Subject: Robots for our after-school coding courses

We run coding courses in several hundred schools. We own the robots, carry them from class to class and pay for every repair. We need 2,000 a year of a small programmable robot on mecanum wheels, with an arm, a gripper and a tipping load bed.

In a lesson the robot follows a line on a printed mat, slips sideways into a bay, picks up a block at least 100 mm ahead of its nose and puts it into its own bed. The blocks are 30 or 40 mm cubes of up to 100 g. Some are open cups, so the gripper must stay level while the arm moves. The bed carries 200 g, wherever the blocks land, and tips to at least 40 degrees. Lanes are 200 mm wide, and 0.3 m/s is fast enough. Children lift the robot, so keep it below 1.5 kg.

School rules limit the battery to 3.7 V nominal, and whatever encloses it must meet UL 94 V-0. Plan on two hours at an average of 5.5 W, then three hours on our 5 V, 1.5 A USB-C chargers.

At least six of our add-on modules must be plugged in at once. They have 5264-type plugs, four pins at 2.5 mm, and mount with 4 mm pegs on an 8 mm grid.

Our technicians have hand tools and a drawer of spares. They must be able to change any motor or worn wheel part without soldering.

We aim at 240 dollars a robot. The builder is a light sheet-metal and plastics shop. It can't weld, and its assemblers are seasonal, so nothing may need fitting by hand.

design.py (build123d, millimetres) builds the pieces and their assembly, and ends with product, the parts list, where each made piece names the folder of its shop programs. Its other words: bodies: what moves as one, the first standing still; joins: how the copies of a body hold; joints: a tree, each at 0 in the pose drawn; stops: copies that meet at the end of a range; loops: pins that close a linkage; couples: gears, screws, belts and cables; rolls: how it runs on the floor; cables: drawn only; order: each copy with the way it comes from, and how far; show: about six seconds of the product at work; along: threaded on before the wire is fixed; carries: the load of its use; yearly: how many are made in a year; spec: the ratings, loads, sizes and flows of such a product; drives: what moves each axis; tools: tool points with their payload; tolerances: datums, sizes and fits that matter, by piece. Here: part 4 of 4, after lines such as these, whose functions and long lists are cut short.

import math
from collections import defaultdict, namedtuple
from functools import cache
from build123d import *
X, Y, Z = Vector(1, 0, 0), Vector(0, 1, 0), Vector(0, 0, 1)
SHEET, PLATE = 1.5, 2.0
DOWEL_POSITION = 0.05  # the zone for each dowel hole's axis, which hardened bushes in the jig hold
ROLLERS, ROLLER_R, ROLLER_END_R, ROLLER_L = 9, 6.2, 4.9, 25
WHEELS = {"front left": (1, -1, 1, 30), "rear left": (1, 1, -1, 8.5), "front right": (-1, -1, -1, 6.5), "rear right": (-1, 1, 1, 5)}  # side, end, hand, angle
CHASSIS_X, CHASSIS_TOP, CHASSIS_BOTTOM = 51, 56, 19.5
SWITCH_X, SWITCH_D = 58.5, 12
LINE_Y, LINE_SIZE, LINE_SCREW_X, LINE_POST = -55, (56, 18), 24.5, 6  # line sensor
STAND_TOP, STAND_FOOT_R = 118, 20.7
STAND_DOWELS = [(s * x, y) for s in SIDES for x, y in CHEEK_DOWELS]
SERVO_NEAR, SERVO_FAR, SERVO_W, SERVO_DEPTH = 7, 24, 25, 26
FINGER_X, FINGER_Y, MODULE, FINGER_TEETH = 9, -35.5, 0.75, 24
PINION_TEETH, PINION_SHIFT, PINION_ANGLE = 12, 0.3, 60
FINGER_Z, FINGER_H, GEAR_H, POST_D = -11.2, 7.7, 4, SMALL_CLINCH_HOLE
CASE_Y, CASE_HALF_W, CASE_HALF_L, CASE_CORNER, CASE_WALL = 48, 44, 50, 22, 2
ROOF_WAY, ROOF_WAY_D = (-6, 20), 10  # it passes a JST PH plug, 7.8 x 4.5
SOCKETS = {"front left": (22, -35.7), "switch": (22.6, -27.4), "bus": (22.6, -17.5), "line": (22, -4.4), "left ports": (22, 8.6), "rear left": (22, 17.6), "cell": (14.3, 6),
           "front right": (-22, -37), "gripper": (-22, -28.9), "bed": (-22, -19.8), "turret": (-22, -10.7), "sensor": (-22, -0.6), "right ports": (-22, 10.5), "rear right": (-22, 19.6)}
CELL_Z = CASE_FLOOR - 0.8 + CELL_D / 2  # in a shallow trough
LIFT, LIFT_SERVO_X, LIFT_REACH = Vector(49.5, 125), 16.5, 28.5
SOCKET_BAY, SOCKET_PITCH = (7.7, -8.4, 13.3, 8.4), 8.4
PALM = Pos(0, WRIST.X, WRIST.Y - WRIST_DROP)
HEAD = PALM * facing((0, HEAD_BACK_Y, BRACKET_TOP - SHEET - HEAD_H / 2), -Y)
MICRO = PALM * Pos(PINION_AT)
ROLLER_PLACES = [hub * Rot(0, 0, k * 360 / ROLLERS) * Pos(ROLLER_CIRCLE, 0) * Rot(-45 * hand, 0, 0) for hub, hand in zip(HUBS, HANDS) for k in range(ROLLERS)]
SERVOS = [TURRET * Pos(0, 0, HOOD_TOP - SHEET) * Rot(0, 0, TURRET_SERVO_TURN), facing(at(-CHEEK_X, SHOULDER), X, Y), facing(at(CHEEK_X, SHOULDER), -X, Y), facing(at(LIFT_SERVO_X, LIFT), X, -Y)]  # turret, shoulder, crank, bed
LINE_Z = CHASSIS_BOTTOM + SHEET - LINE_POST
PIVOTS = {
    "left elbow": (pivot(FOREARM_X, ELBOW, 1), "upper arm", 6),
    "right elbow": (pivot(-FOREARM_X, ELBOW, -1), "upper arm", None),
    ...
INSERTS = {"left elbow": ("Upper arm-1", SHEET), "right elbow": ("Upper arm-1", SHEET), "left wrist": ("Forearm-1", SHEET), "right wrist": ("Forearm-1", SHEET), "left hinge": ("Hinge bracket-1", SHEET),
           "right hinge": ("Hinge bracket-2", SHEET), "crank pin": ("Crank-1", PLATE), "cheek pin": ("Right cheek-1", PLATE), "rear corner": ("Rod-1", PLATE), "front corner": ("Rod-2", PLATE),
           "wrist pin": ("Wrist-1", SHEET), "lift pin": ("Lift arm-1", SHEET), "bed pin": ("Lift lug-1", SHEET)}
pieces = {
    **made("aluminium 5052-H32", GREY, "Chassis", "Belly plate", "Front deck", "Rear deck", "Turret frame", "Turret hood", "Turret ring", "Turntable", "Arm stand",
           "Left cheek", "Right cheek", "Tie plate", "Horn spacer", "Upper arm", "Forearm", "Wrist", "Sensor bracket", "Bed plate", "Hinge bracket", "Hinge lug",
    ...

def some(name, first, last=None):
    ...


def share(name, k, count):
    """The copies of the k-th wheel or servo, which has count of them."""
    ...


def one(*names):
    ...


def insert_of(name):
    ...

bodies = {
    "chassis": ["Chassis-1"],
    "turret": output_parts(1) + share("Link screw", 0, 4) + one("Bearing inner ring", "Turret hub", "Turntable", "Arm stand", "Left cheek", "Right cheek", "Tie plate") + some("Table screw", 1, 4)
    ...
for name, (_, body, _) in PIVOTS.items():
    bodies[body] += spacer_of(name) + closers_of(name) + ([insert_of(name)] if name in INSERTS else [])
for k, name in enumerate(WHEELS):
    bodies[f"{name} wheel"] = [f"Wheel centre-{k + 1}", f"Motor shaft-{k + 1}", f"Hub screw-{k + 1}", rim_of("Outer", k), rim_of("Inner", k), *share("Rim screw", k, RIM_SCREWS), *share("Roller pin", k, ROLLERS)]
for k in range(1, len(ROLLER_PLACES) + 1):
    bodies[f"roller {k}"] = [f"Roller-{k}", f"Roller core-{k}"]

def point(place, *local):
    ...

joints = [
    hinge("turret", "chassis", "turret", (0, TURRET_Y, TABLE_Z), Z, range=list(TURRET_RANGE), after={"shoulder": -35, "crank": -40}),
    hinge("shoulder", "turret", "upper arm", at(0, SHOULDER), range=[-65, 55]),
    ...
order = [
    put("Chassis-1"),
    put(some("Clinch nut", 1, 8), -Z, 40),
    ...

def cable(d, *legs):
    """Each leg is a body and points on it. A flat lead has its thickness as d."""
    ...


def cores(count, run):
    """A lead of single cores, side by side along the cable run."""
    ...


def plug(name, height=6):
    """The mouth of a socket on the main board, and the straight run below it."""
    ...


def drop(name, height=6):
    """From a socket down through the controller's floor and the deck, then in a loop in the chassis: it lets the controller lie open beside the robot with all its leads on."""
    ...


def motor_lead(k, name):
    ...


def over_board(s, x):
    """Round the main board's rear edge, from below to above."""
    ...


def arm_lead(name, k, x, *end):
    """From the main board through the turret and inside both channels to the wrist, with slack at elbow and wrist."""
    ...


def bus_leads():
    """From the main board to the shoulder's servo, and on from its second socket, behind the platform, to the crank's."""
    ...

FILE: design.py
# Rails, with the currents at stall
#   cell       18650, 3.7 V, 20 A, on two pins a pole; a 15 A fuse. All peaks at once take 14.5 A and leave 3.0 V, on which every part below still works
#              The main switch works two MOSFETs, which cut the cell from every drive. With the robot off, USB-C charges it at 1.4 A from a 5 V, 1.5 A supply; the charger has a timer and reads its thermistor. A TVS array guards the USB data lines
#   3.7 V      four wheel motors, 0.8 A each: two DRV8833 bridges (from 2.7 V, 1.5 A a channel), one two-core lead each on a 2 A plug
#   6 V left   step-up converter, 3 A: shoulder and crank servos, chained socket to socket (2.4 A, 3 A plug, 2 A resettable fuse)
#   6 V right  step-up converter, 3 A: turret (1.2 A), gripper (1 A) and bed (0.6 A), each with its own lead, 2 A plug and resettable fuse (1.25, 1.1 and 0.75 A)
#   3.3 V      step-up converter to 4 V, from 2.5 V, and a 1 A linear regulator (0.3 W at most): processor (0.35 A), distance sensor (I2C, in the arm, on the only 1.5 mm plug) and line sensor (four inputs), 0.1 A
#   ports      3.3 V from a step-down converter of their own, 1 A, which follows the cell below 3.4 V: two port boards, 0.2 A each, each on its own I2C bus and behind a 0.25 A resettable fuse
# Each servo holds its own potentiometer and driver; there are no brakes. No servo's core is thinner than AWG 26.
cables = [
    *cores(5, cable(1.6, ("chassis", (6, 85, CELL_Z - 2), (11, 89, CELL_Z), (17, 85, CELL_Z - 1), (17, 76, 73), (SOCKETS["cell"][0], 66, 72), *plug("cell", 11)[::-1]))),
    *cores(2, cable(1.1, ("chassis", *drop("switch", 7), (21, 12, 30), (32, 2, 29), (51, 0, 29), (SWITCH_X, 0, CHASSIS_TOP - 20), (SWITCH_X, 0, CHASSIS_TOP - 18)))),
    *[wire for k, name in enumerate(WHEELS) for wire in motor_lead(k, name)],
    cable(1, ("chassis", *drop("line"), (4, -19, 23), (0, LINE_Y + 13, LINE_Z - 3.1), (0, LINE_Y + 8, LINE_Z - 3.1))),
    *[cable(1, ("chassis", *plug(name), (19.5 * s, 61, 78), *over_board(s, 6 * s), (4.5 * s, 57, 101.5), (10 * s, CASE_Y, 101.5), (13 * s, CASE_Y, 101.5)))
      for name, s in (("left ports", 1), ("right ports", -1))],
    *cores(3, cable(1.1, ("chassis", *plug("bed"), (-18, 38, 76), *over_board(-1, -9), (-7.5, 75, 99), *[(ROOF_WAY[0], CASE_Y + ROOF_WAY[1], z) for z in (107, 117)],
                       *[(ROOF_WAY[0], LIFT.X + SERVO_NEAR + out, LIFT.Y) for out in (2, -3)]))),
    *cores(3, cable(1.1, ("chassis", *drop("turret"), (-8, 6, 34), (8, -22, 46), (12, -42, 58), (7, -62, 61), *[point(SERVOS[0], 10, SOCKET_PITCH / 2, -SERVO_DEPTH - out) for out in (4, 1)]))),
    *bus_leads(),
    arm_lead("gripper", 1, -1, point(MICRO, 0, 12, 21), point(MICRO, 0, 12, 17.2)),
    arm_lead("sensor", 2, 1, point(HEAD, 0, 0, -12), point(HEAD, 0, 0, 0.6)),
]


def dowel_holes(centres, z):
    """The datums are the face where stand and cheek meet, and the first two holes."""
    holes = [[x, y, z] for x, y in centres]
    seat = [*tuple((Vector(centres[0]) + Vector(centres[1])) / 2)[:2], STAND_TOP]
    return {"datums": [seat, *holes[:2]], "features": [{"at": hole, "size": "H7", "position": DOWEL_POSITION} for hole in holes]}


SERVO_RATING = {"rated": 0.4, "peak": 1.2, "speed": 300}
product = {
    "name": "Mecanum robot with a linkage arm and a tipping bed",
    "yearly": 2000,
    "pieces": pieces,
    "bodies": bodies,
    "joins": [
        *[[copy, "Chassis-1", "press"] for copy in some("Clinch nut", 1, 8)],
        *[[copy, deck, "press"] for k, deck in enumerate(one("Rear deck", "Front deck")) for copy in share("Deck nut", k, 4)],
        *[[copy, "Belly plate-1", "press"] for copy in some("Belly nut", 1, 8) + some("Line board post", 1, 2)],
        *[[insert_of(name), link, "press"] for name, (link, _) in INSERTS.items()],
        *[[copy, "Wrist-1", "press"] for copy in some("Finger post", 1, 2)],
        *[[copy, "Arm stand-1", "press"] for copy in some("Cheek dowel", 1, 4)],
        *[[copy, "Controller top-1", "press"] for copy in some("Roof insert", 1, 4)],
        *[[f"Roller-{k}", f"Roller core-{k}", "overmould"] for k in range(1, len(ROLLER_PLACES) + 1)],
        *[[f"Port socket-{k + 1}", f"Port board-{k // 4 + 1}", "solder"] for k in range(8)],
        *[[f"Cable clip-{k + 1}", ("Upper arm-1", "Forearm-1")[k // 2], "snap"] for k in range(4)],
        ["Finger pad-1", "Left finger-1", "snap"],
        ["Finger pad-2", "Right finger-1", "snap"],
        ["Key switch-1", "Main board-1", "solder"],
        ["Light ring-1", "Controller top-1", "glue"],
        ["Sensor window-1", "Sensor case-1", "glue"],
        ["Cell pad-1", "Cell-1", "glue"],
    ],
    "joints": joints,
    "stops": [{"joint": "lift", "at": 0, "between": ["Bed-1", "Bed rest-1"]}],
    "loops": [{"between": pair, "at": list(PIVOTS[name][0].position), "axis": list(X)}
              for name, pair in (("left tail", ["drive rod", "forearm"]), ("rear corner", ["rear rod", "triangle"]), ("wrist pin", ["front rod", "wrist"]), ("bed pin", ["lift link", "bed"]))],
    "couples": [{"follows": "right finger", "drive": "grip", "ratio": -PINION_TEETH / FINGER_TEETH, "between": ["Right finger-1", "Pinion-1"]},
                {"follows": "left finger", "drive": "right finger", "ratio": -1, "between": ["Left finger-1", "Right finger-1"]}],
    "rolls": {"along": [0, -1, 0], "wheels": [[f"{name} wheel", *share("Roller", k, ROLLERS)] for k, name in enumerate(WHEELS)]},  # it also drives sideways and turns on the spot
    "drives": [
        *[{"joint": f"{name} wheel", "by": [f"Motor-{k}", f"Motor shaft-{k}"], "rated": 0.03, "peak": 0.09, "speed": 720} for k, name in enumerate(WHEELS, 1)],
        *[{"joint": name, "by": [f"Servo-{k}", f"Servo output-{k}"], **SERVO_RATING} for k, name in enumerate(("turret", "shoulder", "crank"), 1)],
        {"joint": "lift", "by": one("Bed servo", "Bed servo output"), "rated": 0.15, "peak": 0.45, "speed": 300},
        {"joint": "grip", "by": one("Gripper servo", "Gripper servo output"), "rated": 0.07, "peak": 0.22, "speed": 400},
    ],
    "tools": [{"on": "Gripper housing-1", "at": point(PALM, 0, -80, FINGER_Z + FINGER_H / 2), "payload_kg": 0.1}],
    "carries": [{"on": ["Bed-1"], "newtons": 2}],
    "cables": cables,
    "order": order,
    "show": [
        {"move": {"roll": 120}, "seconds": 0.8},
        {"move": {"shoulder": 55, "crank": 35}, "seconds": 0.6},
        {"move": {"grip": -60}, "seconds": 0.3},
        {"move": {"shoulder": -62, "crank": -55}, "seconds": 0.9},
        {"move": {"turret": -180}, "seconds": 1},
        {"move": {"crank": -42}, "seconds": 0.2},
        {"move": {"grip": 0}, "seconds": 0.3},
        {"move": {"crank": -55}, "seconds": 0.2},
        {"move": {"turret": 0}, "seconds": 1},
        {"move": {"lift": -82, "shoulder": 0, "crank": 0}, "seconds": 1},
        {"move": {"lift": 0}, "seconds": 0.7},
    ],
    "tolerances": {"Arm stand": dowel_holes(STAND_DOWELS, STAND_TOP - PLATE / 2), "Left cheek": dowel_holes(STAND_DOWELS[:2], STAND_TOP + PLATE / 2), "Right cheek": dowel_holes(STAND_DOWELS[2:], STAND_TOP + PLATE / 2)},
    "spec": {"grams": 1200, "size": [169, None, None], "volts": 3.7, "watts": 5.5, "run_hours": 2},
}
